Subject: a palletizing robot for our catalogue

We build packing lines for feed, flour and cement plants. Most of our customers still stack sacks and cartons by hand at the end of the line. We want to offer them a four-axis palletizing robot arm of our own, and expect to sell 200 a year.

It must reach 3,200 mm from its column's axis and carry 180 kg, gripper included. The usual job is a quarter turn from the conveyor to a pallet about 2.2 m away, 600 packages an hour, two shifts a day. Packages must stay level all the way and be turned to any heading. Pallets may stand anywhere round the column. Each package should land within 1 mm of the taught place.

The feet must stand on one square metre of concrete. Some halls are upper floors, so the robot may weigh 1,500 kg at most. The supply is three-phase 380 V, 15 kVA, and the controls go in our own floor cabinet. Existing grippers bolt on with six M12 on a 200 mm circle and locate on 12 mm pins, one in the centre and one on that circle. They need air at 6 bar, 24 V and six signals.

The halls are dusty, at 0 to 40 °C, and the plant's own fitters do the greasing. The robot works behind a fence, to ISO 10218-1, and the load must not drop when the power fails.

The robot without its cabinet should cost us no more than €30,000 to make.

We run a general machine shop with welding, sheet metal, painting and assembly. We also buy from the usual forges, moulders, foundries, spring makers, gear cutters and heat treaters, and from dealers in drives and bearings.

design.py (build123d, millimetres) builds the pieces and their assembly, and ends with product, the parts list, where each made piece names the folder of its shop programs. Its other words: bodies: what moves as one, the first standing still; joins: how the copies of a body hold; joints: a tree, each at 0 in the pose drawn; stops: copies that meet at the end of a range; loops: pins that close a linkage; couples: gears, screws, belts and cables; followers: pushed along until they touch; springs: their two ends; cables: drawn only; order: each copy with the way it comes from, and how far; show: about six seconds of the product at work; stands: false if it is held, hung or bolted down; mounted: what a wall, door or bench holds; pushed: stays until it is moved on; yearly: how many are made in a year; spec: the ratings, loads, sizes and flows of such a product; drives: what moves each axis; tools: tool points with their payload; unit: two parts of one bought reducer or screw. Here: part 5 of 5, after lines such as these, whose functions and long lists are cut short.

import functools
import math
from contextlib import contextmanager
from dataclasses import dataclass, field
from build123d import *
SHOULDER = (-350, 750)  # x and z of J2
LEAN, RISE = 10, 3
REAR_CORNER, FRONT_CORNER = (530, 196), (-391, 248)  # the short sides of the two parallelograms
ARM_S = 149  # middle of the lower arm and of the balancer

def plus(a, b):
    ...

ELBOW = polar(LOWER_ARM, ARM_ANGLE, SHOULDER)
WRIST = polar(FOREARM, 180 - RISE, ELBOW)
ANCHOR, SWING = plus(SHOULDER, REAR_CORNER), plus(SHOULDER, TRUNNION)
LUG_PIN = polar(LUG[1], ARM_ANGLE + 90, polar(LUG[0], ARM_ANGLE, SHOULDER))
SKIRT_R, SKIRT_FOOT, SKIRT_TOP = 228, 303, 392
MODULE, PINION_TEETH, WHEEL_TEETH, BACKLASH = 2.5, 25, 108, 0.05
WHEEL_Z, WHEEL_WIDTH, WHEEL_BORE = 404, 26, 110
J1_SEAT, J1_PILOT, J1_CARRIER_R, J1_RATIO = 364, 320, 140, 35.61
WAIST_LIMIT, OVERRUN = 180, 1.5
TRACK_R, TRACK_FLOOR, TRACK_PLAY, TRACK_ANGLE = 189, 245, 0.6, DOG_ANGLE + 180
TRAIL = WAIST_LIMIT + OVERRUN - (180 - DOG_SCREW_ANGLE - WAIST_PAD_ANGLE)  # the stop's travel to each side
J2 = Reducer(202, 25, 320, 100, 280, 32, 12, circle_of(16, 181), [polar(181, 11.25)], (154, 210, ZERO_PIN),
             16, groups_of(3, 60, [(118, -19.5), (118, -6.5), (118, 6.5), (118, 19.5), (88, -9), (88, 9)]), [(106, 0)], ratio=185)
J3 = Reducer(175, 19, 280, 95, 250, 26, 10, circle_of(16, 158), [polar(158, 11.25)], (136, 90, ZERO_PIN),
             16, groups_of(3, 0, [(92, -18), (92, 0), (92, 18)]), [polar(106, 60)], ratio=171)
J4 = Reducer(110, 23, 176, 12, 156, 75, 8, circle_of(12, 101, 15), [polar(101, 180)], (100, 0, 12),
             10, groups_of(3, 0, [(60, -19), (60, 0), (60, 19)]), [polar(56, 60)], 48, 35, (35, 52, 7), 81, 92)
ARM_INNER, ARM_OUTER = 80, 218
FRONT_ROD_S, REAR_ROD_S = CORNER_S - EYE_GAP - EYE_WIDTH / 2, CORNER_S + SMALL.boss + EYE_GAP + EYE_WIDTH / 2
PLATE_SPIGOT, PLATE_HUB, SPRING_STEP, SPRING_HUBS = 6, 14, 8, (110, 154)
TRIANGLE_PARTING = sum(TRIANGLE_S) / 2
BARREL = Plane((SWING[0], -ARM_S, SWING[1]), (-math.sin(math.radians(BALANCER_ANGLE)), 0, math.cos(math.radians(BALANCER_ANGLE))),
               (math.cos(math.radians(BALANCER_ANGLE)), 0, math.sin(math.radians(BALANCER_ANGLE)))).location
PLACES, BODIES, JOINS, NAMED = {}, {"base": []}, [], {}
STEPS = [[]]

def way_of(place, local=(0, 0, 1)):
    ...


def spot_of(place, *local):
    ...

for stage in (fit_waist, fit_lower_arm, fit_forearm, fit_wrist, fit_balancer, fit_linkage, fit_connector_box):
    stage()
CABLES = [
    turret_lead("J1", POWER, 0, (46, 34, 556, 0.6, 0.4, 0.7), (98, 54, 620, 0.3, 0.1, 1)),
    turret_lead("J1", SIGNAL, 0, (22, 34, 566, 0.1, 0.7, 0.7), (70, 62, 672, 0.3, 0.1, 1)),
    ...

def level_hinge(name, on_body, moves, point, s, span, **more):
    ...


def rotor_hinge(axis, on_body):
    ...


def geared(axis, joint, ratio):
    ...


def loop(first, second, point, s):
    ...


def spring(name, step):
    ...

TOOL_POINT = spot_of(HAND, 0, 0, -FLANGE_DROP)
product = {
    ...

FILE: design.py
    "joints": [
        {"name": "waist", "type": "hinge", "on": "base", "moves": "turret", "at": [0, 0, SKIRT_FOOT], "axis": [0, 0, 1], "range": [-WAIST_LIMIT, WAIST_LIMIT]},
        {"name": "trailing stop", "type": "hinge", "on": "base", "moves": "trailing stop", "at": [0, 0, TRACK_FLOOR], "axis": [0, 0, 1], "range": [-TRAIL, TRAIL]},
        # The controller ties these two ranges together, so that the forearm stays between 15 degrees above and 117 below level.
        level_hinge("shoulder", "turret", "lower arm", SHOULDER, ARM_INNER, [-85 - LEAN, 40 - LEAN], after={"elbow": -20}),
        level_hinge("elbow", "lower arm", "forearm", ELBOW, ARM_INNER, [-58, 74], after={"shoulder": -62}),
        {"name": "flange", "type": "hinge", "on": "wrist", "moves": "flange", "at": TOOL_POINT, "axis": [0, 0, 1], "range": [-180, 180]},
        level_hinge("triangle", "lower arm", "triangle", ELBOW, TRIANGLE_PARTING, [-30, 95]),
        level_hinge("rear rod", "turret", "rear rod", ANCHOR, REAR_ROD_S, [-95, 30]),
        level_hinge("front rod", "triangle", "front rod", plus(ELBOW, FRONT_CORNER), FRONT_ROD_S, [-120, 12]),
        level_hinge("wrist pivot", "forearm", "wrist", WRIST, 0, [-12, 120]),
        level_hinge("barrel swing", "turret", "barrel", SWING, ARM_S, [-10, 30]),
        {"name": "pull rod", "type": "slide", "on": "barrel", "moves": "pull rod", "at": spot_of(BARREL), "axis": way_of(BARREL), "range": [-220, 16]},
        {"name": "centre gear", "type": "hinge", "on": "turret", "moves": "centre gear", "at": [0, 0, WHEEL_Z], "axis": [0, 0, 1]},
        rotor_hinge("J1", "turret"), rotor_hinge("J2", "turret"), rotor_hinge("J3", "forearm"), rotor_hinge("J4", "wrist")],
    "stops": [{"joint": "trailing stop", "at": way * TRAIL, "between": ["Trailing stop-1", "Base ring-1"]} for way in (-1, 1)],
    "followers": [{"joint": "trailing stop", "between": [f"Waist stop pad-{k}", "Waist dog-1"], "pushed": True} for k in (1, 2)],
    "loops": [loop("rear rod", "triangle", plus(ELBOW, REAR_CORNER), REAR_ROD_S), loop("front rod", "wrist", plus(WRIST, FRONT_CORNER), FRONT_ROD_S),
              loop("pull rod", "lower arm", LUG_PIN, ARM_S)],
    "couples": [{"follows": "centre gear", "drive": "waist", "ratio": -J1_RATIO, "between": ["J1 input gear-1", "J1 reducer carrier-1"], "unit": True},
                {"follows": "J1 rotor", "drive": "centre gear", "ratio": -WHEEL_TEETH / PINION_TEETH, "between": ["Waist pinion-1", "Centre gear-1"]},
                geared("J2", "shoulder", J2.ratio), geared("J3", "elbow", -J3.ratio), geared("J4", "flange", J4.ratio)],
    "springs": [spring("Outer spring", 0), spring("Inner spring", SPRING_STEP)],
    # The lesser of the reducer's rating and of the motor's torque through the gearing at 80 percent
    # With the load close in, the controller holds the waist's peak to its rated torque, to spare the forearm
    "drives": [{"joint": "waist", "by": NAMED["J1"], "rated": 3140, "peak": 7840, "speed": 100, "brake": True},
               {"joint": "shoulder", "by": NAMED["J2"], "rated": 7000, "peak": 17500, "speed": 90, "brake": True},
               {"joint": "elbow", "by": NAMED["J3"], "rated": 4410, "peak": 11000, "speed": 100, "brake": True},
               {"joint": "flange", "by": NAMED["J4"], "rated": 620, "peak": 1550, "speed": 200, "brake": True}],
    "tools": [{"on": "Tool disc-1", "at": TOOL_POINT, "payload_kg": 180}],
    "cables": CABLES,
    "order": STEPS[0],
    "show": [{"move": {"shoulder": -35, "elbow": 0}, "seconds": 0.9},
             {"move": {"shoulder": -10, "elbow": 12}, "seconds": 0.7},
             {"move": {"waist": 100, "flange": -90}, "seconds": 1.4},
             {"move": {"shoulder": -65, "elbow": 22}, "seconds": 1.0},
             {"move": {"shoulder": -10, "elbow": 12}, "seconds": 1.0},
             {"move": {"waist": -90, "flange": 100, "shoulder": 0, "elbow": 0}, "seconds": 2.3}],
    "stands": False,  # on eight M24 floor bolts, inside a fence
    "mounted": ["Base-1"],
    "spec": {"grams": 1115000, "volts": 380, "watts": 15000, "mates": [["Tool disc-1", "PCD 200"]]},
}
